# High-voltage digital tail servo

**Who needs it and why**
- Flying schools and hire fleets that run 500-class model helicopters. They need a fast position servo to set tail-rotor pitch under the gyro.
- Learners fly the units daily. They crash, get knocked and are repaired between lessons.

**Performance at 8.4 V**
- Stall torque 0.64 N m: a 6.5 kg sideways pushrod load on a 10 mm horn. The rod runs along the mount's long side.
- No-load speed 1,710°/s.
- Sustained torque 0.2 N m.
- Input at stall 31 W, for half a second at most.
- Working travel ±60°. It must survive being driven past that at full torque.
- Free play at the horn no more than 1° in total.

**Fit**
- Mount opening 35.6 x 15.5 mm. Fixings on 43 x 7.5 mm centres: rubber grommets with a 4.5 mm neck, 2.6 mm screws.
- Output axis upright, on the centreline, 8.8 mm from the middle of the opening toward the lead end.
- Room for 21 mm below the mount's top face and 16 mm above it, not counting the horn.
- Existing horns: 25-tooth spline, 5.9 mm across, M3 centre screw.
- Mass no more than 45 g.

**Supply and signal**
- 6.0 to 8.4 V DC.
- Gyro pulses, 1,520 µs at neutral, up to 330 Hz.
- Three-way JR plug, 2.54 mm pitch, reaching a receiver 200 mm away.

**Hard use**
- -20 to +60 °C, dust and constant vibration.
- The lead withstands a 30 N pull.
- The drive train can be changed at a bench with hand tools.

**Volume and maker**
- 5,000 a year.
- The maker is a small-drives company with metal cutting, presswork, moulding, printing, heat treatment, finishing and electronics assembly. Casting, forging, sintering and catalogue suppliers are within reach.

The designer's answer:

## What the tail asks of the drive

1. **Pushrod load.** 6.5 kg x 9.81 = 64 N, and at 10 mm that is 0.64 N m. The rod pulls at the top of the spline, so it bends the output as well as turning it.
2. **Ratio.** I take a motor of 7.5 mN m stall and 38,200 rpm, and 65% gear efficiency. Torque needs at least 0.64 / (0.0075 x 0.65) = 131:1. Speed allows at most 38,200 x 6 / 1,710 = 134:1. I choose 133:1.
3. **Heat.** At 0.2 N m the motor draws 3.7 x 0.2 / 0.64 = 1.16 A through 2.27 Ω, a loss of 3 W.

## Filling a 15.5 mm opening

4. **Body.** 35.1 x 15.1 mm leaves 0.25 and 0.2 mm a side in the mount.
5. **Motor.** A coreless brushed motor, 12 mm across and 16 mm long, stands upright at the end away from the lead. An iron-cored rotor is heavier to reverse at every gyro correction. A motor lying down needs a right-angle first stage, whose mesh must be set endwise.
6. **Four spur stages.** Three stages would need 5.1:1 each. A 12-tooth pinion of module 0.3, the first with half a millimetre of wall round a 2 mm pin, then asks for a 61-tooth wheel. That is over 18 mm across, wider than the opening. Four stages of 8:42, 12:38, 10:40 and 16:32 give 133:1, and the largest gear is 13.2 mm over its tips.
7. **Folded train.** The first and third gears share a pin in the middle. The second turns above the motor: its wheel is a bell over a 5.5 mm tower, which houses the motor pinion and carries the second gear's lower bush. A window in the tower lets the first wheel reach the pinion.

## Teeth that survive learners

8. **Steel where the load is.** The last mesh carries 0.64 / 0.0064 = 100 N. Over 2.7 mm of face at module 0.4, with a form factor of 0.4, that is 230 MPa, several times what acetal bears. The three compound pinions, the third wheel and the output gear are case-hardened: 16MnCr5, or its powder equivalent for the moulded output gear.
9. **Lighter early stages.** The first wheel is hard-anodised 7075 for low inertia. The second is 42CrMo4 cut at 30 HRC, so its thin bell sees no quench. The motor pinion is brass.
10. **Play.** Backlash is tightest at the output: 0.025 mm at 6.4 mm radius is 0.22°. The other meshes, divided by the ratios after them, bring the teeth to 0.44°. The second and third gears run in bronze bushes reamed after pressing, because pressing closes the bores.

## Holding the horn

11. **Two ball bearings.** The upper is 6 x 10 x 2.5 in the top cover; the lower, 4 x 9 x 2.5, sits inside the output gear on a post of the middle case. Their centres are 5.35 mm apart and the rod pulls 5.65 mm above the upper one. It therefore sees 64 x 11 / 5.35 = 132 N, and about 136 N with the gear force. The lower sees about 134 N.
12. **Mounting ears on the top cover.** Load from the upper bearing reaches the mount without crossing a seam.
13. **Stops at ±90°.** A lug under the output gear meets a bar on the deck, inside the sensor's 220°. At stall the lug takes 0.64 / 0.0052 = 123 N and bends at about 80 MPa. A separate pin would need a seat in the gear's rim, which is only 1.15 mm thick there.

## Knowing the angle

14. **Potentiometer in line with the output.** It sits under the deck, and its D shaft rises through the hollow post into a sprung acetal fork in the output gear. A magnetic sensor would not wear, but its axis would lie 17 mm from that of the motor's magnet, among steel gears.
15. **Board.** It lies flat beside the motor, pressed up against a ledge by foam on the bottom cover. One H-bridge rated 5 A drives the motor's 3.7 A, which a 10 mΩ shunt measures. A chip thermistor on the board's edge stands 0.2 mm from the wall of the motor's bore, with heat-conducting silicone between. If the angle stays off target for half a second, the controller cuts the duty to a tenth.

## Heat, dirt and the case

16. **Three milled 6061-T6 pieces, anodised.** The motor is bonded into a bore with 0.025 mm a side, so its heat reaches the grooved skin. A moulded nylon case conducts hundreds of times worse, and the wall beside the output gear is only 0.8 mm. A die casting would still need every seat and bore machined.
17. **Lead.** Three wires leave through an NBR grommet, flush with the end wall and flanged inside it. The lead is about 265 mm long. It has slack between grommet and board, and no wire crosses a moving joint.

## Making 5,000 a year

- Case pieces: milled in two set-ups each. The upper gear seats share one set-up.
- Gears: turned and hobbed, with module 0.3 the finest hob. Hardened pieces are ground on their fits, except the first pinion's bore, which is too small to grind and is left 0.04 mm wider than its pin.
- Output shaft: metal injection moulded blank, because the spline is too fine for the hobs. It is then turned, hobbed, hardened and ground.
- Bushes: turned phosphor bronze. Fork and grommet: moulded. Insulator, foam pad and label: die-cut, the label after printing.
- Bought: motor, potentiometer, bearings, needle roller for the middle pin, M1.6 screws, plug, twist tie.

## Order of assembly

1. Press the bush into the tower and ream it.
2. Fit the potentiometer at mid travel, then the grommet and the soldered board, with a dab of heat-conducting silicone on its thermistor.
3. Press the pinion on the motor. Put the motor in dry, turn it until its leads lie on their pads, solder, and bond.
4. Slide in the first gear, drop the middle pin through it, and add the second gear.
5. Fit the output gear with its fork and lower bearing, then the third gear. Grease.
6. Fit the top cover with its reamed bushes and bearing, then the bottom cover.
7. Tighten four screws from below; each reaches 2.7 mm into the top cover's thread.

For service, the same four screws free the top cover. The gears then lift out, and the first slides out sideways once its pin is drawn.

## Check against the brief

- **Stall torque 0.64 N m:** to be tested cold, missed hot. Worked value 0.65 N m at neutral, so the motor has almost no margin and a sample must be measured. At 60 °C copper's resistance is 16% up, which leaves 0.65 / 1.16 = 0.56 N m: a stronger motor is needed. At 60° the angle limit leaves 0.64 x cos 60° = 0.32 N m, which still pulls the rod with 0.32 / (0.01 x cos 60°) = 64 N.
- **Speed 1,710°/s:** to be tested. Worked value 1,723°/s, before gear drag: 0.06 mN m of it at the motor uses up the margin.
- **Sustained 0.2 N m:** missed in still air, to be tested in wind, and a weak spot. 3 W from about 0.004 m² at 10 W/m²K is a 75 K rise in still air; at 60 °C the case would reach 135 °C and burn a hand. The controller therefore holds the thermistor to 85 °C, the usual limit of board parts, by easing the mean current down; it does so gradually, because a tail that lets go at once is out of control. In still air at 60 °C this leaves 25 x 0.04 = 1 W, or 0.2 x √(1/3) = 0.115 N m. To keep 0.2 N m there, wind must carry 3 / (0.004 x 25) = 30 W/m²K. A winding at 85 °C has 25% more resistance, which makes these 0.10 N m and 38 W/m²K. At 85 °C the case is still too hot to touch, so the label warns of it with the hot-surface sign. The hazard stays open until there is a guard or a cooler limit.
- **Stall input 31 W for half a second:** to be tested with the firmware, which makes the duty cut. Worked value 8.4 x 3.7 = 31 W.
- **Pushrod 6.5 kg:** to be tested. The bearings' static margin is an estimated 1.4. A rod jammed at 60° could see 128 N, twice the load, which is more than that margin covers. The controller therefore limits the current by the cosine of the horn's angle, which holds a stalled rod to 64 N. The limit never falls below a tenth of the stall current, which is the way back from the stops.
- **Travel ±60°:** met, with stops at ±90°.
- **Driven past travel:** missed by the bearings if the rod jams within 4° of a stop. There the last tenth of the current, 0.064 N m, can pull 0.064 / (0.01 x cos 86°) = 92 N or more, and the margin ends at 1.4 x 64 = 90 N. Stops at ±84° would cure this, as the cosine limit still holds there. Static stress in the 10-tooth pinion is 53 / (1.5 x 0.3 x 0.4) = 294 MPa, in a steel that yields near 600; the blow is to be worked out from the rotor's inertia, and tested.
- **Play 1°:** to be tested. With running fits I estimate 0.9°.
- **Opening, fixings, output axis and horn:** met by the sizes: body 35.1 x 15.1 mm, 4.5 mm ear holes on 43 x 7.5 mm, axis at 8.8 mm, 25 teeth on 5.9 mm, M3 thread. The 1.3 mm thick lead must still pass the opening's edge, with the servo tilted in lead end first; that is to be tested.
- **Height:** met below the mount face, 18.4 of 21 mm. Above, 14.1 of 16 mm leaves 1.9 mm for the rubber grommets' flanges under the ears; the buyer must give their thickness.
- **Mass 45 g:** to be tested. Worked value 41.5 g: the pieces and plug tally near 38.5 g, and the lead's wires add about 3 g.
- **Supply and gyro pulses:** to be tested with the firmware.
- **Lead reach 200 mm:** met, about 265 mm.
- **Lead pull 30 N:** to be tested. The bond is estimated at 50 N.
- **Temperature, vibration and dust:** to be tested. The shaft has a 0.1 mm gap a side and an open bearing, with only grease behind it. If dust passes, it needs a seal or a shielded bearing. The potentiometer's wear in daily use is to be tested too.
- **Hand-tool service:** met for every gear after the motor pinion. Missed for the motor and its pinion, because the motor is bonded in for heat. The middle case is therefore a spare with both, sensor, board and lead fitted; it costs more than a motor.
- **5,000 a year:** not costed; the shop's capacity has still to be worked out.

The model that follows has no cure for the heat in still air or a hot motor's lost torque, nor for a rod jammed close to a stop. Next:

1. Before release: ask the buyer whether 0.2 N m must last in still air. If so, work out how the case can shed nearly four times the heat. Either way, choose a guard or a cooler limit against burns, and check the winding against the motor maker's limit with the case at its hottest.
2. Before release: move the stops in to ±84°, then test a jammed rod, close to the stops too, and whether a tenth of the current brings the horn back from them.
3. Before release: price the spare and put it on sale.
4. Before release: choose a motor with more torque and speed. Stalled cold, it will draw more than 31 W, so the controller must limit its current or the buyer must allow more.

design.py (build123d, millimetres) builds the pieces and their assembly, and ends with product, the parts list, where each made piece names the folder of its shop programs. Its other words: bodies: what moves as one, the first standing still; joins: how the copies of a body hold; joints: a tree, each at 0 in the pose drawn; flexible: thin and springy; stops: copies that meet at the end of a range; couples: gears, screws, belts and cables; cables: drawn only; order: each copy with the way it comes from, and how far; show: about six seconds of the product at work; part_of: the larger machine; in_place: wound, tied or threaded where it sits; yearly: how many are made in a year; spec: the ratings, loads, sizes and flows of such a product; drives: what moves each axis; tools: tool points with their payload. Part 1 of 2:

FILE: design.py
"""Mini high-voltage digital tail servo: coreless motor, four metal spur stages, milled aluminium case."""

import math

from build123d import *


ON_BASE = (Align.CENTER, Align.CENTER, Align.MIN)

# Case. Heights named ..._Z count from the base; the output end is +y.
CASE_W, CASE_L, CASE_H = 15.1, 35.1, 29.0
CORNER_CHAMFER = 0.8
LOWER_SEAM_Z, UPPER_SEAM_Z, TOP_Z = 1.5, 16.2, 28.2
LEAD_IN = 0.3
SLIP = 0.03  # a side, off each spigot

# Cooling grooves: shallow along the sides, their floors sweep round the ends and leave the corners as fins
GROOVE_COUNT, GROOVE_PITCH, FIRST_GROOVE_Z = 5, 2.0, 5.4
GROOVE_W, GROOVE_DEPTH = 1.0, 0.2

# Ears: the mini servo pattern, 43 x 7.5
EAR_SPAN, EAR_R, EAR_Z, EAR_T = 49.2, 1.0, 18.4, 1.6
EAR_PITCH_X, EAR_PITCH_Y = 7.5, 43.0
EAR_HOLE_D, EAR_SLOT_W, EAR_LIP_R = 4.5, 1.8, 0.3

# Crown of the top cover
COVER_R, COVER_FRONT_R, TOP_CHAMFER = 1.5, 2.3, 0.5
KINK_Y, KINK_R, NOSE_Y, NOSE_R = 1.0, 3.0, -14.6, 2.3
CROWN_TAPER, SIDE_SLOPE, END_SLOPE = 10, 38, 32
SHOULDER_DROP, SHOULDER_FOOT_R = 5.5, 4.5
STEP_DS, STEP_H, STEP_CHAMFER = (12.5, 9.8), 0.4, 0.2
LABEL_W, LABEL_L, LABEL_R, LABEL_Y, LABEL_T, LABEL_GAP = 8.4, 12.2, 1.0, -4.7, 0.2, 0.1

# Gear train, 133:1: (module, pinion teeth, wheel teeth, backlash off each wheel tooth)
# The backlash is least at the output, where it shows most: with the running fits, the horn rocks 0.9 degrees.
STAGE_1 = (0.3, 8, 42, 0.06)  # module 0.3 is the finest hob
STAGE_2 = (0.3, 12, 38, 0.03)
STAGE_3 = (0.3, 10, 40, 0.02)
STAGE_4 = (0.4, 16, 32, 0.015)
PRESSURE_ANGLE, SHIFT = 20, 0.5  # pinions are shifted out, wheels in
PINION_TOPPING, PINION_BACKLASH = 0.1, 0.01  # off each pinion's diameter; off each of its teeth

# Axes
OUTPUT_Y = 8.8
MIDDLE_Y = OUTPUT_Y - STAGE_4[0] * (STAGE_4[1] + STAGE_4[2]) / 2
MOTOR_Y = MIDDLE_Y - STAGE_1[0] * (STAGE_1[1] + STAGE_1[2]) / 2
TRAVEL, COMMANDED = 90, 60  # to the stops; under the gyro

# Motor: a steel can with a plastic brush cap and two soft leads
MOTOR_D, MOTOR_L, MOTOR_Z, BOND_GAP = 12.0, 16.0, 1.0, 0.05
MOTOR_FACE_Z = MOTOR_Z + MOTOR_L
MOTOR_PILOT_D, MOTOR_PILOT_H, CAP_D, CAP_L = 4.0, 0.5, 11.5, 1.2
MOTOR_SHAFT_D, MOTOR_SHAFT_OUT, MOTOR_SHAFT_IN = 1.0, 2.3, 15.8  # its tail lies open in the cap, for an anvil
KNURL_COUNT, KNURL_W, KNURL_H = 8, 0.04, 0.03  # narrow ridges, a tenth of the girth, which cut their own grooves in the pinion's drilled hole
MOTOR_WIRE_D, MOTOR_WIRE_ANGLE = 0.9, 15  # the leads leave the cap so far to each side of the centre plane

# Gear deck
DECK_Z, DECK_UNDER_Z = 17.7, 14.9
GEAR_ROOM_W, GEAR_ROOM_Z = 13.5, 23.8
ATTIC_W, CEILING_Z = 12.6, 25.6
TOWER_D, TOWER_Z, TOWER_ROOM_Z = 5.5, 21.9, 19.6  # the boss over the motor pinion
WINDOW_H, WINDOW_BACK = 1.5, 0.8  # where the first wheel reaches in
POST_Z, POST_SHOULDER_D, POST_BORE_D = 22.5, 4.8, 2.4  # the boss inside the lower bearing
STOP_BAR_L, STOP_BAR_T, STOP_BAR_Z = 11.8, 3.0, 20.05
STOP_FACE_R, STOP_BACK_R, STOP_ROOT_R = 0.3, 2.4, 1.6

# Pin, bushes and fits
PIN_D, PIN_UNDER, MIDDLE_PIN_L, PIN_TOP_Z = 2.0, 0.01, 13.8, 27.2  # a slip fit in H7 at both ends: it lifts out, and the first gear then slides out sideways
PIN_FOOT_Z, PIN_DRILL_D = PIN_TOP_Z - MIDDLE_PIN_L, 1.8
JOURNAL_D = 1.98
FIRST_BORE_D = 2.03  # too small to grind, so it is left wide: 0.03 of play at the least, once the wheel is pressed on
PRESS, HUB_PRESS, RING_PRESS = 0.02, 0.025, 0.01  # interference: of the bushes and the second wheel; on the hollow hubs of the first and third pinions; at a bearing's outer ring
PUSH_FIT, POST_FIT = 0.005, 0.01  # clearance: off the ground output journal; off the milled post
END_FLOAT, OUTPUT_FLOAT = 0.05, 0.1
BUSH_D, BUSH_L, BUSH_FLANGE_D, BUSH_FLANGE_T = 3.0, 1.4, 4.0, 0.2
BUSH_ROOM_D, BUSH_ROOM_L = 2.8, 1.9
GEAR_BUSH_FLANGE_D, GEAR_BUSH_FLANGE_T, GEAR_BUSH_RECESS_D = 3.6, 0.3, 3.8
GEAR_BUSH_PROUD = 0.2  # under the third pinion, as its thrust face on the first

# Compound gears, from the deck up
MOTOR_PINION_Z, MOTOR_PINION_L = 17.7, 1.5
FIRST_Z = DECK_Z + END_FLOAT
FIRST_HUB_D, FIRST_HUB_L, FIRST_BOSS_D, FIRST_WHEEL_W, FIRST_PINION_W = 3.0, 1.2, 4.0, 1.0, 1.5
SECOND_WHEEL_Z, SECOND_WHEEL_W, BELL_D, BELL_BORE_D = 19.15, 1.3, 7.2, 5.8
SECOND_Z = TOWER_Z - BUSH_L
JOURNAL_L = BUSH_L + BUSH_FLANGE_T + END_FLOAT
SECOND_HUB_D, SECOND_HUB_L, SECOND_PINION_W = 2.5, 1.35, 1.85
BELL_H = SECOND_Z + JOURNAL_L + SECOND_HUB_L - SECOND_WHEEL_Z
THIRD_Z = FIRST_Z + FIRST_HUB_L + FIRST_PINION_W + END_FLOAT + GEAR_BUSH_PROUD
THIRD_PINION_W, THIRD_HUB_D, THIRD_HUB_L = 3.05, 5.5, 1.6
THIRD_WHEEL_W = 1.5  # the hub stands proud as the thrust face, so that the teeth pass clear under the second gear's bush
GEAR_BUSH_L = GEAR_BUSH_PROUD + THIRD_PINION_W + THIRD_HUB_L

# Output: the 25-tooth servo spline, with an M3 horn screw
SPLINE_TEETH, SPLINE_D, SPLINE_ROOT_D, SPLINE_TIP_W, SPLINE_ROOT_W = 25, 5.9, 5.3, 0.2, 0.55
SPLINE_Z, SPLINE_TOP_Z, SPLINE_CHAMFER, SHAFT_HOLE_D = 28.7, 32.5, 0.25, 6.2
HORN_THREAD_D, HORN_PITCH, HORN_MOUTH_D = 3.0, 0.5, 3.4
HORN_THREAD_L, HORN_HOLE_L, HORN_REACH = 5.0, 5.9, 10.0
OUTPUT_Z, SKIRT_D, SKIRT_H, OUTPUT_GEAR_W, NECK_D = 20.25, 11.3, 0.5, 2.7, 6.6  # the gear stays under the third wheel at both ends of their float
NECK_Z = CEILING_Z - OUTPUT_FLOAT
UPPER_BEARING, LOWER_BEARING = (6.0, 10.0, 2.5), (4.0, 9.0, 2.5)  # MR106 and 618/4: bore, outside, width; each bears 1.4 times its load at stall
RING_T, RING_GAP, RING_EDGE, RELIEF_H = 0.5, 0.05, 0.1, 0.15
UPPER_RELIEF_D, LOWER_RELIEF_D = 9.0, 7.8  # each shoulder touches the outer ring only
LUG_W, LUG_H, LUG_FROM = 2.4, 1.0, 4.7  # the stop under the output gear

# Potentiometer
POT_W, POT_L, POT_H, POT_R = 8.4, 7.4, 3.8, 1.0
POT_PILOT_D, POT_PILOT_H, POT_SEAT_L = 3.5, 1.5, 2.0
POT_SCREW_PITCH, POT_EAR_W, POT_EAR_T = 10.6, 3.0, 0.6
POT_SHAFT_D, POT_FLAT, POT_FLAT_L, POT_SHAFT_IN = 2.0, 1.5, 2.0, 3.0  # a D shaft, 1.5 across its one flat
POT_LUG_PITCH, POT_LUG_Y, POT_LUG_W, POT_LUG_T, POT_LUG_L = 2.0, 2.0, 0.9, 0.3, 1.5

# Sensor coupling: a fork whose jaws spring 5 N on the D shaft, so that it drives without play but slides with 2 N
COUPLING_L, COUPLING_W, COUPLING_R, COUPLING_BASE_H, COUPLING_GRIP = 2.8, 3.4, 0.5, 1.0, 0.08  # only its base is tight in the socket
JAW_W, JAW_T, JAW_L, JAW_SPRING, JAW_LEAD_IN, JAW_REACH = 2.0, 0.8, 2.4, 0.06, 0.2, 1.0
GATE_RELIEF_W, GATE_RELIEF_DEPTH = 1.2, 0.7  # a flute in each side of the socket takes the gate's vestige, whichever way round the fork goes in
COUPLING_Y = (POT_FLAT - POT_SHAFT_D) / 2  # the socket lies off the axis, so the shaft enters one way only
COUPLING_Z, COUPLING_H = OUTPUT_Z + LOWER_BEARING[2], JAW_L + COUPLING_BASE_H
POT_SHAFT_OUT = COUPLING_Z + JAW_REACH - DECK_UNDER_Z

# Electronics bay
BAY_W, BAY_FRONT_Y, BAY_REAR_Y, BAY_R, BAY_Z = 12.4, -1.05, 15.9, 2.6, 12.4
POT_ROOM_FRONT_Y = 1.2  # in front of it, the deck stays thick for the middle pin
REBATE_W, REBATE_REAR_Y, REBATE_R, REBATE_Z = 13.3, 14.3, 2.6, 2.2
SEAT_FRONT_Y, LEDGE_W, LEDGE_RELIEF_H = -1.5, 0.45, 0.6
SEAT_Y, SEAT_L = (SEAT_FRONT_Y + REBATE_REAR_Y) / 2, REBATE_REAR_Y - SEAT_FRONT_Y
FLOOR_T, LIP_W, LIP_H, INSULATOR_T, INSULATOR_GAP = 0.7, 0.7, 0.5, 0.1, 0.2
BOARD_Z, BOARD_T, BOARD_GAP = 2.1, 0.8, 0.1
LEDGE_Z = BOARD_Z + BOARD_T
THERMISTOR_L, THERMISTOR_W, THERMISTOR_H, THERMISTOR_GAP = 2.0, 1.25, 0.8, 0.2  # an 0805 chip; silicone fills its gap to the wall of the motor's bore
PAD_W, PAD_L, PAD_T, PAD_R, PAD_Y = 11.0, 4.0, 2.0, 0.5, 4.9  # foam, squeezed by 35%: it presses the board on its ledge
LEAD_HOLE_D, LEAD_PAD_PITCH, LEAD_PAD_Y = 0.9, 2.2, 5.3
MOTOR_PAD_X, MOTOR_PAD_Y = 2.9, 1.1
SENSOR_HOLE_D, SENSOR_PAD_X, SENSOR_PAD_Y, SENSOR_PAD_STEP = 0.6, 4.6, 11.0, (-0.75, 1.3)
SENSOR_WIRE_D, LOOP_R, LOOP_X, LOOP_Y = 0.7, 2.2, 1.5, 4.2

# M1.6 screws
SCREW_D, SCREW_PITCH, SCREW_HEAD_D, SCREW_HEAD_H = 1.6, 0.35, 2.8, 0.8
CASE_SCREW_L, POT_SCREW_L = 18.0, 3.0
SCREW_PITCH_X, SCREW_PITCH_Y = 11.0, 31.0
SCREW_CLEAR_D, COUNTERBORE_D, COUNTERBORE_L = 1.8, 3.0, 0.9
TAP_DRILL_D, TAP_L, TAP_DRILL_L = 1.25, 3.4, 4.1

# Grommet, flush with the end wall so that the case passes its mount, and its notch
WIRE_D, LEAD_Z = 1.3, 3.55
NOTCH_W, NOTCH_H, END_WALL_T = 5.6, 3.7, CASE_L / 2 - BAY_REAR_Y
FLANGE_RIM, FLANGE_T, FLANGE_R = 0.8, 1.4, 1.1
SQUEEZE = 0.1  # a side, in the notch and again on the lead: 12 to 19% of the rubber
ARCH_R, ARCH_ENTRY = 3 * WIRE_D, 75  # the lead's slack between grommet and board, and the angle at which it meets the board

# Plug: three-way JR servo plug, 2.54 pitch
PLUG_L, PLUG_W, PLUG_T, PLUG_PITCH, PLUG_BEVEL = 14.0, 7.9, 2.6, 2.54, 0.6
PLUG_COLLAR_L, PLUG_COLLAR_T, PLUG_BEVEL_FROM = 3.0, 0.25, 4.2
PLUG_WINDOW_X, PLUG_WINDOW_L, PLUG_WINDOW_DEPTH = 7.7, 1.6, 0.6
CONTACT_W, CONTACT_L, CONTACT_X, CONTACT_PIN, CONTACT_BORE_L = 1.5, 10.0, 3.2, 0.7, 6.0
PLUG_AT = (-9.3, 43.6, PLUG_W / 2)

# Twist tie round the folded lead, its turns side by side
TIE_R, TIE_W, TIE_T, TIE_RIB_D, TIE_PITCH, TIE_TURNS, TIE_TAILS = 3.4, 3.2, 0.35, 1.0, 3.3, 1.7, (4.5, 4.0)
TIE_AT, TIE_HEADING, TIE_ROLL = (-48.5, 31.9, TIE_R + TIE_RIB_D / 2), 10, 45

# The folded lead: places of the middle wire, and how far the ribbon is rolled there
LEAD_RUN = [
    (0, 17.5, LEAD_Z, 0), (0, 20.5, LEAD_Z, 0), (1.2, 26, 3.3, 0), (1.8, 30.2, 2.6, -15), (0.8, 34, 2.1, -50),
    (-2.1, 36.6, 2.1, -100), (-6.2, 37.7, 2.2, -160), (-10.4, 37.3, 2.4, -210), (-16, 36.3, 2.6, -255), (-22.8, 35.6, 3, -270),
    (-29, 35.3, 3.2, -270), (-35, 34, 3.6, -270), (-40.5, 32.7, 3.9, -270), (-49.5, 31.1, 3.9, -270), (-53.6, 30.5, 3.5, -270),
    (-57, 30.6, 3.2, -270), (-58.4, 32.2, 3.2, -270), (-56.4, 33.3, 3.2, -270), (-53, 32.7, 3.5, -270), (-49.7, 32.3, 3.9, -270),
    (-40.7, 33.9, 3.9, -270), (-34.8, 35.1, 4, -270), (-29.3, 37.4, 4.4, -270), (-24, 38.8, 5, -270), (-17.6, 39.9, 5.4, -270),
    (-10.7, 40.7, 5.7, -270), (-5.2, 40.7, 5.7, -270), (-0.7, 40, 5.7, -270), (1.9, 38.6, 5.7, -270), (2.7, 36.2, 5.7, -270),
    (1.3, 33.7, 5.7, -270), (-2.2, 32.4, 5.7, -270), (-6.6, 32.4, 5.6, -270), (-12, 33.3, 5.3, -270), (-18, 33.7, 4.9, -270),
    (-24.2, 33.6, 4.4, -270), (-30, 33.9, 4, -270), (-35, 32.9, 3.9, -270), (-40.3, 31.5, 3.9, -270), (-49.3, 29.9, 3.9, -270),
    (-54.4, 28, 3.5, -270), (-58, 27.5, 3.3, -270), (-60.4, 28.6, 3.3, -275), (-61.2, 30.9, 3.3, -280), (-59.7, 33.2, 3.3, -285),
    (-56.5, 34.7, 3.4, -290), (-53, 34.4, 3.6, -285), (-49.9, 33.5, 3.9, -275), (-40.9, 35.1, 3.9, -270), (-37.8, 36.2, 3.8, -285),
    (-33.5, 38, 3.6, -300), (-27.6, 40.9, 3.6, -300), (-22.6, 42.7, 3.7, -285), (-17.8, 43.6, 3.9, -270),
]


def tip_d(stage, wheel):
    module, pinion_teeth, wheel_teeth, _ = stage
    if wheel:
        return module * (wheel_teeth + 2 - 2 * SHIFT)
    return module * (pinion_teeth + 2 + 2 * SHIFT) - PINION_TOPPING


def backlash(stage, wheel):
    return stage[3] if wheel else PINION_BACKLASH


def polar(radius, angle):
    return radius * math.cos(angle), radius * math.sin(angle)


def gear_outline(stage, wheel):
    """Involute teeth of a stage's wheel or pinion, the first on +X."""
    module, count, shift = stage[0], stage[2 if wheel else 1], -SHIFT if wheel else SHIFT
    pressure, pitch_r = math.radians(PRESSURE_ANGLE), module * count / 2
    base_r, tip_r, root_r = pitch_r * math.cos(pressure), tip_d(stage, wheel) / 2, pitch_r - module * (1.25 - shift)
    foot_r = max(base_r, root_r)
    at_base = (math.pi / 2 + 2 * shift * math.tan(pressure) - backlash(stage, wheel) / module) / count + math.tan(pressure) - pressure
    flank = []
    for r in (foot_r, (foot_r + tip_r) / 2, tip_r):
        roll = math.acos(base_r / r)
        flank.append((r, at_base - math.tan(roll) + roll))
    foot, land, step = flank[0][1], flank[-1][1], 2 * math.pi / count
    with BuildSketch() as outline:
        with BuildLine():
            for at in (k * step for k in range(count)):
                for side in (-1, 1):
                    ThreePointArc(*(polar(r, at + side * half) for r, half in flank))
                    if foot_r > root_r:
                        Line(polar(root_r, at + side * foot), polar(foot_r, at + side * foot))
                ThreePointArc(*(polar(tip_r, at + a) for a in (-land, 0, land)))
                ThreePointArc(*(polar(root_r, at + a) for a in (foot, step / 2, step - foot)))
        make_face()
    return outline.sketch


def spline_outline():
    root, tip = SPLINE_ROOT_W / SPLINE_ROOT_D, SPLINE_TIP_W / SPLINE_D
    tooth = [(SPLINE_ROOT_D, -root), (SPLINE_D, -tip), (SPLINE_D, tip), (SPLINE_ROOT_D, root)]
    with BuildSketch() as outline:
        Polygon(*(polar(d / 2, 2 * math.pi * k / SPLINE_TEETH + a) for k in range(SPLINE_TEETH) for d, a in tooth), align=None)
    return outline.sketch


def case_outline():
    with BuildSketch() as outline:
        Rectangle(CASE_W, CASE_L)
        chamfer(outline.vertices(), CORNER_CHAMFER)
    return outline.sketch


def cover_outline():
    with BuildSketch() as outline:
        Rectangle(CASE_W, CASE_L)
        fillet(outline.vertices().group_by(Axis.Y)[0], COVER_FRONT_R)
        fillet(outline.vertices().group_by(Axis.Y)[-1], COVER_R)
    return outline.sketch


def ear_outline():
    with BuildSketch() as outline:
        RectangleRounded(CASE_W, EAR_SPAN, EAR_R)
        with GridLocations(EAR_PITCH_X, EAR_PITCH_Y, 2, 2):
            Circle(EAR_HOLE_D / 2, mode=Mode.SUBTRACT)
        with GridLocations(EAR_PITCH_X, EAR_SPAN, 2, 2):
            Rectangle(EAR_SLOT_W, EAR_SPAN - EAR_PITCH_Y, mode=Mode.SUBTRACT)
        lips = [v for v in outline.vertices() if abs(abs(abs(v.X) - EAR_PITCH_X / 2) - EAR_SLOT_W / 2) < 1e-3]
        fillet(lips, EAR_LIP_R)
    return outline.sketch


def crown_outline(grow=0.0):
    """The flat top, inside its chamfer."""
    side, rear = CASE_W / 2 - TOP_CHAMFER, CASE_L / 2 - TOP_CHAMFER
    nose = side - (KINK_Y - NOSE_Y) * math.tan(math.radians(CROWN_TAPER))
    with BuildSketch() as outline:
        Polygon((nose, NOSE_Y), (side, KINK_Y), (side, rear), (-side, rear), (-side, KINK_Y), (-nose, NOSE_Y), align=None)
        for y, radius in ((NOSE_Y, NOSE_R), (KINK_Y, KINK_R), (rear, COVER_R - TOP_CHAMFER)):
            fillet([v for v in outline.vertices() if abs(v.Y - y) < 1e-3], radius)
        if grow:
            offset(amount=grow)
    return outline.sketch


def shoulder_outline(depth, clear=0.0):
    """The sloped shoulders, or a skin that stands clear of them, at a depth under the top. They run out of the case's sides at the kink."""
    below = depth - TOP_CHAMFER
    spread = lambda slope: TOP_CHAMFER + below * math.tan(math.radians(slope)) + clear / math.cos(math.radians(slope))
    side, end = spread(SIDE_SLOPE), NOSE_Y - spread(END_SLOPE)
    radius = NOSE_R + TOP_CHAMFER + (SHOULDER_FOOT_R - NOSE_R - TOP_CHAMFER) * below / (SHOULDER_DROP - TOP_CHAMFER)
    taper = math.radians(CROWN_TAPER)
    half = lambda y: CASE_W / 2 - TOP_CHAMFER + side / math.cos(taper) + (y - KINK_Y) * math.tan(taper)
    with BuildSketch() as outline:
        Polygon((half(end), end), (half(CASE_L), CASE_L), (-half(CASE_L), CASE_L), (-half(end), end), align=None)
        fillet(outline.vertices().group_by(Axis.Y)[0], radius + clear)
    return outline.sketch


def gear_room_outline(width):
    with BuildSketch() as outline:
        SlotCenterPoint((0, (OUTPUT_Y + MOTOR_Y) / 2), (0, OUTPUT_Y), width)
    return outline.sketch


def round_ended(width, square_y, round_y, radius):
    """A pocket along Y with two rounded corners at one end and a half circle at the other."""
    centre = round_y - math.copysign(width / 2, round_y - square_y)
    with BuildSketch() as outline:
        with BuildLine():
            FilletPolyline((-width / 2, centre), (-width / 2, square_y), (width / 2, square_y), (width / 2, centre), radius=radius)
            ThreePointArc((width / 2, centre), (0, round_y), (-width / 2, centre))
        make_face()
    return outline.sketch


def rebate_outline(inset=0.0):
    return round_ended(REBATE_W - 2 * inset, REBATE_REAR_Y - inset, MOTOR_Y - REBATE_W / 2 + inset, REBATE_R - inset)


def bay_outline(front_y):
    return round_ended(BAY_W, front_y, BAY_REAR_Y, BAY_R)


def board_seat_outline(inset=0.0):
    with BuildSketch() as outline, Locations((0, SEAT_Y)):
        RectangleRounded(REBATE_W - 2 * inset, SEAT_L - 2 * inset, REBATE_R - inset)
    return outline.sketch


def groove_floor_outline():
    with BuildSketch() as outline:
        SlotOverall(CASE_L - 2 * GROOVE_DEPTH, CASE_W - 2 * GROOVE_DEPTH, rotation=90)
    return outline.sketch


def flange_room_outline():
    with BuildSketch() as outline:
        with Locations((0, CASE_L / 2 - END_WALL_T)):
            RectangleRounded(NOTCH_W + 2 * FLANGE_RIM, 3 * FLANGE_T, FLANGE_R, align=(Align.CENTER, Align.MAX))
    return outline.sketch


def stop_bar_outline():
    """The output gear's lug meets this bar flat, a quarter turn to each side of neutral."""
    with BuildSketch() as outline:
        with Locations((0, OUTPUT_Y + LUG_W / 2)):
            Rectangle(STOP_BAR_L, STOP_BAR_T, align=(Align.CENTER, Align.MIN))
        fillet(outline.vertices().group_by(Axis.Y)[-1], STOP_BACK_R)
        fillet(outline.vertices().group_by(Axis.Y)[0], STOP_FACE_R)
        with Locations((0, OUTPUT_Y)):
            Circle(POST_SHOULDER_D / 2)
        roots = [v for v in outline.vertices() if abs(math.hypot(v.X, v.Y - OUTPUT_Y) - POST_SHOULDER_D / 2) < 1e-3 and v.Y > OUTPUT_Y + 0.1]
        fillet(roots, STOP_ROOT_R)
    return outline.sketch


def label_outline(grow=0.0):
    with BuildSketch() as outline:
        RectangleRounded(LABEL_W + 2 * grow, LABEL_L + 2 * grow, LABEL_R + grow)
    return outline.sketch


def coupling_outline(grip=0.0):
    with BuildSketch() as outline:
        RectangleRounded(COUPLING_L + grip, COUPLING_W, COUPLING_R)
    return outline.sketch


def socket_outline():
    with BuildSketch() as outline:
        add(coupling_outline())
        SlotOverall(COUPLING_L + 2 * GATE_RELIEF_DEPTH, GATE_RELIEF_W)
    return outline.sketch


def lead_way_outline():
    with BuildSketch() as outline:
        SlotOverall(3 * WIRE_D - 2 * SQUEEZE, WIRE_D - 2 * SQUEEZE)
    return outline.sketch


SCREW_PLACES = [(x * SCREW_PITCH_X / 2, y * SCREW_PITCH_Y / 2) for y in (-1, 1) for x in (-1, 1)]
EAR_PLACES = [(x * EAR_PITCH_X / 2, y * EAR_PITCH_Y / 2) for y in (-1, 1) for x in (-1, 1)]
POT_SCREW_PLACES = [(0, OUTPUT_Y + y * POT_SCREW_PITCH / 2) for y in (-1, 1)]
PIN_PLACES = [(0, MIDDLE_Y), (0, MOTOR_Y)]
GROOVE_ZS = [FIRST_GROOVE_Z + k * GROOVE_PITCH for k in range(GROOVE_COUNT)]
MOTOR_PADS = [(x * MOTOR_PAD_X, MOTOR_PAD_Y) for x in (-1, 1)]
LEAD_PADS = [(x * LEAD_PAD_PITCH, LEAD_PAD_Y) for x in (-1, 0, 1)]
SENSOR_PADS = [(SENSOR_PAD_X + k * SENSOR_PAD_STEP[0], SENSOR_PAD_Y + k * SENSOR_PAD_STEP[1]) for k in (-1, 0, 1)]


def rim(builder, z, diameter=None):
    """The edges that lie at height z; with a diameter, only the circles of that size."""
    edges = builder.edges().filter_by_position(Axis.Z, z - 1e-3, z + 1e-3).filter_by(lambda e: e.bounding_box().size.Z < 1e-3)
    if diameter is None:
        return edges
    return edges.filter_by(GeomType.CIRCLE).filter_by(lambda e: abs(2 * e.radius - diameter) < 1e-3)


def make_top_cover():
    level = lambda z: Plane.XY.offset(z - UPPER_SEAM_Z)
    with BuildPart() as cover:
        # Crown, with sloped shoulders and a chamfer round the flat top
        foot = level(TOP_Z - SHOULDER_DROP)
        extrude(foot * crown_outline(SHOULDER_DROP), SHOULDER_DROP, taper=45)
        extrude(foot * cover_outline(), SHOULDER_DROP, mode=Mode.INTERSECT)
        loft([level(TOP_Z - depth) * shoulder_outline(depth) for depth in (SHOULDER_DROP, 0)], ruled=True, mode=Mode.INTERSECT)
        extrude(foot * cover_outline(), EAR_Z + SHOULDER_DROP - TOP_Z)
        # Ears and skirt
        extrude(level(EAR_Z) * ear_outline(), EAR_T)
        extrude(case_outline(), EAR_Z - UPPER_SEAM_Z)
        # Two steps round the shaft
        for k, diameter in enumerate(STEP_DS):
            with Locations(level(TOP_Z + k * STEP_H) * Pos(0, OUTPUT_Y)):
                Cylinder(diameter / 2, STEP_H, align=ON_BASE)
            chamfer(rim(cover, TOP_Z + (k + 1) * STEP_H - UPPER_SEAM_Z, diameter), STEP_CHAMFER)
        extrude(level(TOP_Z) * Pos(0, LABEL_Y) * label_outline(LABEL_GAP), -LABEL_T, mode=Mode.SUBTRACT)
        # Gear room
        extrude(gear_room_outline(GEAR_ROOM_W), GEAR_ROOM_Z - UPPER_SEAM_Z, mode=Mode.SUBTRACT)
        chamfer(cover.faces().sort_by(Axis.Z)[0].inner_wires()[0].edges(), LEAD_IN)
        extrude(gear_room_outline(ATTIC_W), CEILING_Z - UPPER_SEAM_Z, mode=Mode.SUBTRACT)
        # Seats for the upper bearing and the bushes
        outside, width = UPPER_BEARING[1] - RING_PRESS, UPPER_BEARING[2]
        with Locations(level(CEILING_Z) * Pos(0, OUTPUT_Y)):
            for diameter, depth in ((outside, width), (UPPER_RELIEF_D, width + RELIEF_H), (SHAFT_HOLE_D, CASE_H - CEILING_Z)):
                Cylinder(diameter / 2, depth, align=ON_BASE, mode=Mode.SUBTRACT)
        with Locations(level(CEILING_Z)), Locations(*PIN_PLACES):
            Cylinder(BUSH_D / 2, BUSH_L, align=ON_BASE, mode=Mode.SUBTRACT)
            Cylinder(BUSH_ROOM_D / 2, BUSH_ROOM_L, align=ON_BASE, mode=Mode.SUBTRACT)
        chamfer(rim(cover, CEILING_Z - UPPER_SEAM_Z, outside), LEAD_IN)
        chamfer(rim(cover, CEILING_Z - UPPER_SEAM_Z, BUSH_D), LEAD_IN / 2)
        # Tapped corners
        with Locations(*SCREW_PLACES):
            Cylinder(SCREW_D / 2, TAP_L, align=ON_BASE, mode=Mode.SUBTRACT)
            Cylinder(TAP_DRILL_D / 2, TAP_DRILL_L, align=ON_BASE, mode=Mode.SUBTRACT)
    return cover.part


def make_middle_case():
    level = lambda z: Plane.XY.offset(z - LOWER_SEAM_Z)
    up_to = lambda z: z - LOWER_SEAM_Z
    with BuildPart() as case:
        extrude(case_outline(), up_to(UPPER_SEAM_Z))
        land = case_outline() - groove_floor_outline()
        for z in GROOVE_ZS:
            extrude(level(z) * land, GROOVE_W / 2, both=True, mode=Mode.SUBTRACT)
        # The deck is the spigot for the top cover
        extrude(level(UPPER_SEAM_Z) * gear_room_outline(GEAR_ROOM_W - 2 * SLIP), DECK_Z - UPPER_SEAM_Z)
        # Stop bar and bearing post
        extrude(level(DECK_Z) * stop_bar_outline(), STOP_BAR_Z - DECK_Z)
        with Locations(level(STOP_BAR_Z) * Pos(0, OUTPUT_Y)):
            Cylinder(POST_SHOULDER_D / 2, OUTPUT_Z - STOP_BAR_Z, align=ON_BASE)
            Cylinder((LOWER_BEARING[0] - POST_FIT) / 2, POST_Z - STOP_BAR_Z, align=ON_BASE)
        chamfer(rim(case, up_to(POST_Z)), LEAD_IN)
        # Tower over the motor pinion, open toward the first wheel
        with Locations(level(DECK_Z) * Pos(0, MOTOR_Y)):
            Cylinder(TOWER_D / 2, TOWER_Z - DECK_Z, align=ON_BASE)
            with Locations((0, WINDOW_BACK)):
                Box(TOWER_D, TOWER_D / 2, WINDOW_H, align=(Align.CENTER, Align.MIN, Align.MIN), mode=Mode.SUBTRACT)
        # Reamed seats of the tower's bush and of the middle pin, whose hole vents into the bay
        with Locations(level(TOWER_ROOM_Z) * Pos(0, MOTOR_Y)):
            Cylinder(BUSH_D / 2, TOWER_Z - TOWER_ROOM_Z, align=ON_BASE, mode=Mode.SUBTRACT)
        for diameter, foot in ((PIN_D, PIN_FOOT_Z), (PIN_DRILL_D, BAY_Z - LEAD_IN)):
            with Locations(level(foot) * Pos(0, MIDDLE_Y)):
                Cylinder(diameter / 2, DECK_Z - foot, align=ON_BASE, mode=Mode.SUBTRACT)
        chamfer([*rim(case, up_to(TOWER_Z), BUSH_D), *rim(case, up_to(DECK_Z), PIN_D)], LEAD_IN / 2)
        # Rebate for the bottom cover, the board's seat and ledge, electronics bay and motor bore
        extrude(rebate_outline(), up_to(REBATE_Z), mode=Mode.SUBTRACT)
        extrude(board_seat_outline(), up_to(LEDGE_Z), mode=Mode.SUBTRACT)
        extrude(board_seat_outline(LEDGE_W), up_to(LEDGE_Z + LEDGE_RELIEF_H), mode=Mode.SUBTRACT)
        extrude(bay_outline(BAY_FRONT_Y), up_to(BAY_Z), mode=Mode.SUBTRACT)
        extrude(bay_outline(POT_ROOM_FRONT_Y), up_to(DECK_UNDER_Z), mode=Mode.SUBTRACT)
        with Locations((0, MOTOR_Y)):
            Cylinder((MOTOR_D + BOND_GAP) / 2, up_to(MOTOR_FACE_Z), align=ON_BASE, mode=Mode.SUBTRACT)
            Cylinder((MOTOR_PILOT_D + BOND_GAP) / 2, up_to(TOWER_ROOM_Z), align=ON_BASE, mode=Mode.SUBTRACT)
        chamfer(rim(case, up_to(REBATE_Z), MOTOR_D + BOND_GAP), LEAD_IN)
        # Seat and tapped holes for the potentiometer
        with Locations(level(DECK_UNDER_Z)):
            with Locations((0, OUTPUT_Y)):
                Cylinder(POT_PILOT_D / 2, POT_SEAT_L, align=ON_BASE, mode=Mode.SUBTRACT)
                Cylinder(POST_BORE_D / 2, POST_Z - DECK_UNDER_Z, align=ON_BASE, mode=Mode.SUBTRACT)
            with Locations(*POT_SCREW_PLACES):
                Cylinder(SCREW_D / 2, DECK_Z - DECK_UNDER_Z, align=ON_BASE, mode=Mode.SUBTRACT)
        # Notch for the grommet
        extrude(flange_room_outline(), NOTCH_H + FLANGE_RIM, mode=Mode.SUBTRACT)
        with Locations((0, CASE_L / 2)):
            Box(NOTCH_W, 2 * (END_WALL_T + FLANGE_T), NOTCH_H, align=ON_BASE, mode=Mode.SUBTRACT)
        with Locations(*SCREW_PLACES):
            Cylinder(SCREW_CLEAR_D / 2, up_to(UPPER_SEAM_Z), align=ON_BASE, mode=Mode.SUBTRACT)
    return case.part


def make_bottom_cover():
    with BuildPart() as cover:
        extrude(case_outline(), LOWER_SEAM_Z)
        chamfer(rim(cover, 0), LEAD_IN)  # leads the case into its mount
        # The lip locates the cover
        extrude(Plane.XY.offset(LOWER_SEAM_Z) * rebate_outline(SLIP), LIP_H)
        chamfer(rim(cover, LOWER_SEAM_Z + LIP_H), LEAD_IN)
        extrude(Plane.XY.offset(FLOOR_T) * rebate_outline(LIP_W), LOWER_SEAM_Z + LIP_H, mode=Mode.SUBTRACT)
        with Locations(*SCREW_PLACES):
            Cylinder(COUNTERBORE_D / 2, COUNTERBORE_L, align=ON_BASE, mode=Mode.SUBTRACT)
            Cylinder(SCREW_CLEAR_D / 2, LOWER_SEAM_Z, align=ON_BASE, mode=Mode.SUBTRACT)
    return cover.part


def make_output_shaft():
    outside, width = LOWER_BEARING[1] - RING_PRESS, LOWER_BEARING[2]
    height = SPLINE_TOP_Z - OUTPUT_Z
    with BuildPart() as shaft:
        # Spline, with its chamfer
        extrude(Plane.XY.offset(SPLINE_Z - OUTPUT_Z) * spline_outline(), SPLINE_TOP_Z - SPLINE_Z)
        with Locations((0, 0, height)):
            Cone(SPLINE_D / 2 - SPLINE_CHAMFER + height, SPLINE_D / 2 - SPLINE_CHAMFER, height, align=(Align.CENTER, Align.CENTER, Align.MAX), mode=Mode.INTERSECT)
        # Journal, neck, gear and skirt
        Cylinder((UPPER_BEARING[0] - PUSH_FIT) / 2, SPLINE_Z - OUTPUT_Z, align=ON_BASE)
        Cylinder(NECK_D / 2, NECK_Z - OUTPUT_Z, align=ON_BASE)
        extrude(Plane.XY.offset(SKIRT_H) * gear_outline(STAGE_4, True), OUTPUT_GEAR_W)
        Cylinder(SKIRT_D / 2, SKIRT_H, align=ON_BASE)
        # Seat for the lower bearing, socket for the coupling, and the stop lug
        Cylinder(outside / 2, width, align=ON_BASE, mode=Mode.SUBTRACT)
        chamfer(rim(shaft, 0, outside), LEAD_IN / 2)
        Cylinder(LOWER_RELIEF_D / 2, width + RELIEF_H, align=ON_BASE, mode=Mode.SUBTRACT)
        extrude(Pos(0, COUPLING_Y) * socket_outline(), width + COUPLING_H, mode=Mode.SUBTRACT)
        with BuildSketch():
            Circle(SKIRT_D / 2)
            Circle(LUG_FROM, mode=Mode.SUBTRACT)
            Rectangle(LUG_W, SKIRT_D, align=(Align.CENTER, Align.MAX), mode=Mode.INTERSECT)
        extrude(amount=-LUG_H)
        # Thread for the horn screw
        with Locations((0, 0, height)):
            CounterSinkHole(HORN_THREAD_D / 2, HORN_MOUTH_D / 2, HORN_THREAD_L, 90)
            Hole((HORN_THREAD_D - HORN_PITCH) / 2, HORN_HOLE_L)
    return shaft.part


def make_motor_pinion():
    with BuildPart() as pinion:
        extrude(gear_outline(STAGE_1, False), MOTOR_PINION_L)
        Hole(MOTOR_SHAFT_D / 2)
    return pinion.part


def make_first_pinion():
    """It runs on the middle pin. As on the other pinions, its wheel is pressed on the hub, up to the teeth."""
    with BuildPart() as pinion:
        Cylinder((FIRST_HUB_D + HUB_PRESS) / 2, FIRST_HUB_L, align=ON_BASE)
        chamfer(rim(pinion, 0), LEAD_IN / 2)
        extrude(Plane.XY.offset(FIRST_HUB_L) * gear_outline(STAGE_2, False), FIRST_PINION_W)
        Hole(FIRST_BORE_D / 2)
    return pinion.part


def make_second_pinion():
    """Cut on its own shaft, whose ground journals run in the bushes of the tower and the top cover."""
    length = 2 * JOURNAL_L + SECOND_HUB_L + SECOND_PINION_W
    with BuildPart() as pinion:
        Cylinder(JOURNAL_D / 2, length, align=ON_BASE)
        chamfer([*rim(pinion, 0), *rim(pinion, length)], LEAD_IN / 2)
        with Locations((0, 0, JOURNAL_L)):
            Cylinder((SECOND_HUB_D + PRESS) / 2, SECOND_HUB_L, align=ON_BASE)
        chamfer(rim(pinion, JOURNAL_L, SECOND_HUB_D + PRESS), RING_EDGE)
        extrude(Plane.XY.offset(JOURNAL_L + SECOND_HUB_L) * gear_outline(STAGE_3, False), SECOND_PINION_W)
    return pinion.part


def make_third_pinion():
    """Its ground bore takes the bush on which it runs."""
    with BuildPart() as pinion:
        with Locations((0, 0, THIRD_PINION_W)):
            Cylinder((THIRD_HUB_D + HUB_PRESS) / 2, THIRD_HUB_L, align=ON_BASE)
        chamfer(rim(pinion, THIRD_PINION_W + THIRD_HUB_L), LEAD_IN / 2)
        extrude(gear_outline(STAGE_4, False), THIRD_PINION_W)
        with Locations((0, 0, THIRD_PINION_W + THIRD_HUB_L)):
            CounterBoreHole(BUSH_D / 2, GEAR_BUSH_RECESS_D / 2, GEAR_BUSH_FLANGE_T)
    return pinion.part


def make_first_wheel():
    with BuildPart() as wheel:
        Cylinder(FIRST_BOSS_D / 2, FIRST_HUB_L, align=ON_BASE)
        extrude(Plane.XY.offset(FIRST_HUB_L - FIRST_WHEEL_W) * gear_outline(STAGE_1, True), FIRST_WHEEL_W)
        Hole(FIRST_HUB_D / 2)
    return wheel.part


def make_second_wheel():
    with BuildPart() as wheel:
        extrude(gear_outline(STAGE_2, True), SECOND_WHEEL_W)
        # The bell stands over the tower
        Cylinder(BELL_D / 2, BELL_H, align=ON_BASE)
        Cylinder(BELL_BORE_D / 2, BELL_H - SECOND_HUB_L, align=ON_BASE, mode=Mode.SUBTRACT)
        Hole(SECOND_HUB_D / 2)
    return wheel.part


def make_third_wheel():
    with BuildPart() as wheel:
        extrude(gear_outline(STAGE_3, True), THIRD_WHEEL_W)
        Hole(THIRD_HUB_D / 2)
    return wheel.part


def flanged_bush(length, flange_d, flange_t):
    with BuildPart() as bush:
        Cylinder((BUSH_D + PRESS) / 2, length, align=ON_BASE)
        chamfer(rim(bush, length), LEAD_IN / 2)
        Cylinder(flange_d / 2, flange_t, align=ON_BASE)
        Hole(PIN_D / 2)
    return bush.part


def make_pin_bush():
    return flanged_bush(BUSH_FLANGE_T + BUSH_L, BUSH_FLANGE_D, BUSH_FLANGE_T)


def make_gear_bush():
    return flanged_bush(GEAR_BUSH_L, GEAR_BUSH_FLANGE_D, GEAR_BUSH_FLANGE_T)


def make_sensor_coupling():
    gap = POT_FLAT - 2 * JAW_SPRING
    with BuildPart() as coupling:
        # Base
        extrude(Plane.XY.offset(JAW_L) * coupling_outline(COUPLING_GRIP), COUPLING_BASE_H)
        chamfer(rim(coupling, COUPLING_H), JAW_LEAD_IN)
        # Jaws, which stand free of the socket
        with GridLocations(0, gap + JAW_T, 1, 2):
            Box(JAW_W, JAW_T, JAW_L, align=ON_BASE)
        chamfer(rim(coupling, 0).filter_by(Axis.X).filter_by_position(Axis.Y, -gap / 2 - 1e-3, gap / 2 + 1e-3), JAW_LEAD_IN)
    return coupling.part


def make_grommet():
    """The lead runs along Y, bonded in its way; the end wall's outer face is y = 0, the lower seam z = 0."""
    inward = (Align.CENTER, Align.MAX, Align.MIN)
    with BuildPart() as grommet:
        # The flange takes a pull on the lead into the end wall
        with Locations((0, -END_WALL_T, -SQUEEZE)):
            Box(NOTCH_W + 2 * FLANGE_RIM, FLANGE_T, NOTCH_H + SQUEEZE + FLANGE_RIM, align=inward)
        fillet(grommet.edges().filter_by(Axis.Z).group_by(Axis.Y)[-1], FLANGE_R)
        with Locations((0, 0, -SQUEEZE)):
            Box(NOTCH_W + 2 * SQUEEZE, END_WALL_T + FLANGE_T, NOTCH_H + 2 * SQUEEZE, align=inward)
        extrude(Plane.XZ * Pos(0, LEAD_Z - LOWER_SEAM_Z) * lead_way_outline(), END_WALL_T + FLANGE_T, mode=Mode.SUBTRACT)
    return grommet.part


def make_board():
    with BuildPart() as board:
        extrude(board_seat_outline(BOARD_GAP), BOARD_T)
        for pads, diameter in ((LEAD_PADS, LEAD_HOLE_D), (SENSOR_PADS, SENSOR_HOLE_D)):
            with Locations(*pads):
                Hole(diameter / 2)
        # Of the parts on the board, only the thermistor is drawn: it has to stand by the motor
        with Locations((0, BAY_FRONT_Y + THERMISTOR_GAP + THERMISTOR_W / 2, BOARD_T)):
            Box(THERMISTOR_L, THERMISTOR_W, THERMISTOR_H, align=ON_BASE)
    return board.part


def make_board_pad():
    with BuildPart() as pad:
        with BuildSketch():
            RectangleRounded(PAD_W, PAD_L, PAD_R)
        extrude(amount=PAD_T)
    return pad.part


def make_insulator():
    with BuildPart() as sheet:
        extrude(Pos(0, -SEAT_Y) * board_seat_outline(LIP_W + INSULATOR_GAP), INSULATOR_T)
    return sheet.part


def make_label():
    with BuildPart() as label:
        extrude(label_outline(), LABEL_T)
    return label.part


def make_motor():
    with BuildPart() as motor:
        Cylinder(CAP_D / 2, CAP_L, align=ON_BASE)
        with Locations((0, 0, CAP_L)):
            Cylinder(MOTOR_D / 2, MOTOR_L - CAP_L, align=ON_BASE)
        fillet(rim(motor, MOTOR_L), LEAD_IN)
        Cylinder(MOTOR_PILOT_D / 2, MOTOR_L + MOTOR_PILOT_H, align=ON_BASE)
        chamfer(rim(motor, MOTOR_L + MOTOR_PILOT_H), LEAD_IN)
        Hole(MOTOR_SHAFT_D / 2 + SLIP)
    return motor.part


def make_motor_rotor():
    with BuildPart() as rotor:
        with Locations((0, 0, -MOTOR_SHAFT_IN)):
            Cylinder(MOTOR_SHAFT_D / 2, MOTOR_SHAFT_IN + MOTOR_SHAFT_OUT, align=ON_BASE)
        chamfer(rim(rotor, MOTOR_SHAFT_OUT), RING_EDGE)
        # Straight knurl for the pinion
        with BuildSketch(Plane.XY.offset(MOTOR_PINION_Z - MOTOR_FACE_Z)):
            with PolarLocations(MOTOR_SHAFT_D / 2, KNURL_COUNT):
                Rectangle(4 * KNURL_H, KNURL_W)
            Circle(MOTOR_SHAFT_D / 2 + KNURL_H, mode=Mode.INTERSECT)
        extrude(amount=MOTOR_PINION_L)
    return rotor.part


def make_potentiometer():
    """The mounting face is z = 0."""
    with BuildPart() as pot:
        with BuildSketch():
            RectangleRounded(POT_W, POT_L, POT_R)
        extrude(amount=-POT_H)
        with BuildSketch():
            SlotCenterToCenter(POT_SCREW_PITCH, POT_EAR_W, rotation=90)
        extrude(amount=-POT_EAR_T)
        Cylinder(POT_PILOT_D / 2 - SLIP, POT_PILOT_H, align=ON_BASE)
        chamfer(rim(pot, POT_PILOT_H), LEAD_IN)
        with Locations((0, POT_LUG_Y, -POT_H - POT_LUG_L)), GridLocations(POT_LUG_PITCH, 0, 3, 1):
            Box(POT_LUG_W, POT_LUG_T, POT_LUG_L, align=ON_BASE)
        with GridLocations(0, POT_SCREW_PITCH, 1, 2):
            Hole(SCREW_CLEAR_D / 2)
        with Locations((0, 0, POT_PILOT_H)):
            Hole(POT_SHAFT_D / 2 + SLIP, POT_PILOT_H + POT_SHAFT_IN + END_FLOAT)
    return pot.part


def make_potentiometer_shaft():
    with BuildPart() as shaft:
        with Locations((0, 0, -POT_SHAFT_IN)):
            Cylinder(POT_SHAFT_D / 2, POT_SHAFT_IN + POT_SHAFT_OUT, align=ON_BASE)
        with Locations((0, POT_FLAT - POT_SHAFT_D / 2, POT_SHAFT_OUT)):
            Box(POT_SHAFT_D, POT_SHAFT_D, POT_FLAT_L, align=(Align.CENTER, Align.MIN, Align.MAX), mode=Mode.SUBTRACT)
        chamfer(rim(shaft, POT_SHAFT_OUT), JAW_LEAD_IN)
    return shaft.part


def inner_ring(bore, outside, width):
    with BuildPart() as ring:
        Cylinder(bore / 2 + RING_T, width, align=ON_BASE)
        with Locations((0, 0, width / 2)):
            Torus((bore + outside) / 4, (outside - bore) / 4 - RING_T + 2 * RING_GAP)  # balls and cage
        Hole(bore / 2)
        chamfer([*rim(ring, 0, bore), *rim(ring, width, bore)], RING_EDGE)
    return ring.part


def outer_ring(bore, outside, width):
    with BuildPart() as ring:
        Cylinder(outside / 2, width, align=ON_BASE)
        chamfer([*rim(ring, 0), *rim(ring, width)], RING_EDGE)
        Hole(outside / 2 - RING_T)
        with Locations((0, 0, width / 2)):
            Torus((bore + outside) / 4, (outside - bore) / 4 - RING_T + 2.5 * RING_GAP, mode=Mode.SUBTRACT)
    return ring.part


def make_upper_inner_ring():
    return inner_ring(*UPPER_BEARING)


def make_upper_outer_ring():
    return outer_ring(*UPPER_BEARING)


def make_lower_inner_ring():
    return inner_ring(*LOWER_BEARING)


def make_lower_outer_ring():
    return outer_ring(*LOWER_BEARING)


def make_middle_pin():
    with BuildPart() as pin:
        Cylinder((PIN_D - PIN_UNDER) / 2, MIDDLE_PIN_L, align=ON_BASE)
        chamfer([*rim(pin, 0), *rim(pin, MIDDLE_PIN_L)], LEAD_IN / 2)
    return pin.part


def pan_screw(length):
    with BuildPart() as screw:
        Cylinder(SCREW_HEAD_D / 2, SCREW_HEAD_H, align=ON_BASE)
        fillet(rim(screw, SCREW_HEAD_H), SCREW_HEAD_H / 2)
        with Locations((0, 0, -length)):
            Cylinder(SCREW_D / 2, length, align=ON_BASE)
        chamfer(rim(screw, -length), SCREW_PITCH / 2)
        with BuildSketch(Plane.XY.offset(SCREW_HEAD_H)):
            for turn in (0, 90):
                Rectangle(SCREW_D, SCREW_D / 4, rotation=turn)
        extrude(amount=-0.75 * SCREW_HEAD_H, mode=Mode.SUBTRACT)
    return screw.part


def make_case_screw():
    return pan_screw(CASE_SCREW_L)


def make_sensor_screw():
    return pan_screw(POT_SCREW_L)


def make_plug():
    """The wires enter at x = 0; the three ways lie along Z."""
    along = (Align.MIN, Align.CENTER, Align.CENTER)
    with BuildPart() as plug:
        # Two bevels key it in the receiver
        with Locations((PLUG_BEVEL_FROM, 0)):
            Box(PLUG_L - PLUG_BEVEL_FROM, PLUG_T, PLUG_W, align=along)
        chamfer(plug.edges().filter_by(Axis.X).group_by(Axis.Y)[0], PLUG_BEVEL)
        Box(PLUG_BEVEL_FROM, PLUG_T, PLUG_W, align=along)
        with Locations((0, PLUG_COLLAR_T)):
            Box(PLUG_COLLAR_L, PLUG_T, PLUG_W, align=along)
        # Window for the contacts' latches
        with Locations((PLUG_WINDOW_X, PLUG_T / 2)):
            Box(PLUG_WINDOW_L, 2 * PLUG_WINDOW_DEPTH, PLUG_W, mode=Mode.SUBTRACT)
        with Locations(*((0, 0, k * PLUG_PITCH) for k in (-1, 0, 1))):
            Box(CONTACT_X + CONTACT_L, CONTACT_W, CONTACT_W, align=along, mode=Mode.SUBTRACT)
            Box(PLUG_L, 1.5 * CONTACT_PIN, 1.5 * CONTACT_PIN, align=along, mode=Mode.SUBTRACT)
    return plug.part


def make_plug_contact():
    with BuildPart() as contact:
        Box(CONTACT_L, CONTACT_W, CONTACT_W, align=(Align.MIN, Align.CENTER, Align.CENTER))
        with Locations((CONTACT_L, 0)):
            Box(CONTACT_BORE_L, CONTACT_PIN, CONTACT_PIN, align=(Align.MAX, Align.CENTER, Align.CENTER), mode=Mode.SUBTRACT)
    return contact.part


def make_twist_tie():
    """A ribbon with a wire in it, wound about Z."""
    with BuildPart() as tie:
        with BuildLine():
            coil = Helix(TIE_PITCH, TIE_PITCH * TIE_TURNS, TIE_R, lefthand=True)
        with BuildSketch(Plane.XZ), Locations((TIE_R, 0)):
            Rectangle(TIE_T, TIE_W)
            Circle(TIE_RIB_D / 2)
        sweep(path=coil, is_frenet=True)
        ends = tie.faces().filter_by(GeomType.PLANE).sort_by(Axis.Z)
        for end, tail, way in zip(ends, TIE_TAILS, (-(coil % 0), coil % 1)):
            extrude(end, tail, dir=way)
    return tie.part


def meshed(y, z, toward, stage=None):
    """The place of a gear on the axis at y. A wheel points a tooth along toward (+1 or -1 in y); a stage's pinion, a gap."""
    return Location((0, y, z), (0, 0, 90 * toward + (180 / stage[1] if stage else 0)))


def upward(place, z):
    return Location((*place, z), (180, 0, 0))


def way_through(run):
    return [["case", [round(v, 2) for v in place], [round(v, 2) for v in way]] for place, way in run]


def lead_arch(side):
    """From a pad up, over and down to the grommet, in two arcs; the wires close up to a ribbon on the way."""
    entry = math.radians(ARCH_ENTRY)
    top_y, top_z = LEAD_PAD_Y + ARCH_R * math.sin(entry), LEDGE_Z + ARCH_R * (1 - math.cos(entry))
    fall = math.acos(1 - (top_z - LEAD_Z) / (2 * ARCH_R))
    half, spread = ARCH_R * math.sin(fall), LEAD_PAD_PITCH - WIRE_D
    rows = [(1, LEAD_PAD_Y, LEDGE_Z, entry), (0.6, top_y, top_z, 0), (0.2, top_y + half, (top_z + LEAD_Z) / 2, -fall), (0, top_y + 2 * half, LEAD_Z, 0)]
    return [((-side * (WIRE_D + share * spread), y, z), (0, *polar(1, slope))) for share, y, z, slope in rows]

def lead_wire(side):
    """One wire of the lead, from its pad to its contact: side 1 is ground, 0 supply, -1 signal."""
    x, y, z = PLUG_AT
    run, points = [Vector(place[:3]) for place in LEAD_RUN], []
    for k, (*_, roll) in enumerate(LEAD_RUN):
        left = Vector(0, 0, 1).cross(run[min(k + 1, len(run) - 1)] - run[max(k - 1, 0)]).normalized()
        points.append(run[k] + (left * math.cos(math.radians(roll)) + Vector(0, 0, math.sin(math.radians(roll)))) * side * WIRE_D)
    points += [Vector(x + reach, y, z + side * PLUG_PITCH) for reach in (-1, CONTACT_X)]
    ways = [(points[min(k + 1, len(points) - 1)] - points[max(k - 1, 0)]).normalized() for k in range(len(points))]
    ways[0], ways[-2] = Vector(0, 1, 0), Vector(1, 0, 0)
    return way_through([*lead_arch(side), *zip(points, ways)])


def sensor_wire(k):
    """From a lug of the potentiometer (k is -1, 0 or 1) to its pad, with a loop that lets the board be soldered outside the case."""
    (x, y), lug_x, lug_y, lug_z = SENSOR_PADS[k + 1], k * POT_LUG_PITCH, OUTPUT_Y + POT_LUG_Y, DECK_UNDER_Z - POT_H - POT_LUG_L
    z, radius = lug_z - LOOP_R, x - LOOP_X
    down, forward, across, back = (0, 0, -1), (0, -1, 0), (1, 0, 0), (0, 1, 0)
    return way_through([
        ((lug_x, lug_y, lug_z), down), ((lug_x, lug_y - LOOP_R, z), forward), ((LOOP_X - radius, LOOP_Y, z), forward), ((LOOP_X, LOOP_Y - radius, z), across),
        ((x, LOOP_Y, z), back), ((x, y - LOOP_R, z), back), ((x, y, z - LOOP_R), down), ((x, y, LEDGE_Z), down),
    ])


def motor_wire(side):
    """From the brush cap to its pad under the board, on which it is soldered flat."""
    x, y = polar(1, math.radians(90 - side * MOTOR_WIRE_ANGLE))
    z = BOARD_Z - MOTOR_WIRE_D / 2
    return way_through([((x * CAP_D / 2, MOTOR_Y + y * CAP_D / 2, z), (x, y, 0)), ((side * MOTOR_PAD_X, MOTOR_PAD_Y, z), (0, 1, 0))])


if __name__ == "__main__":
    case_screw, sensor_screw, bush, contact = make_case_screw(), make_sensor_screw(), make_pin_bush(), make_plug_contact()
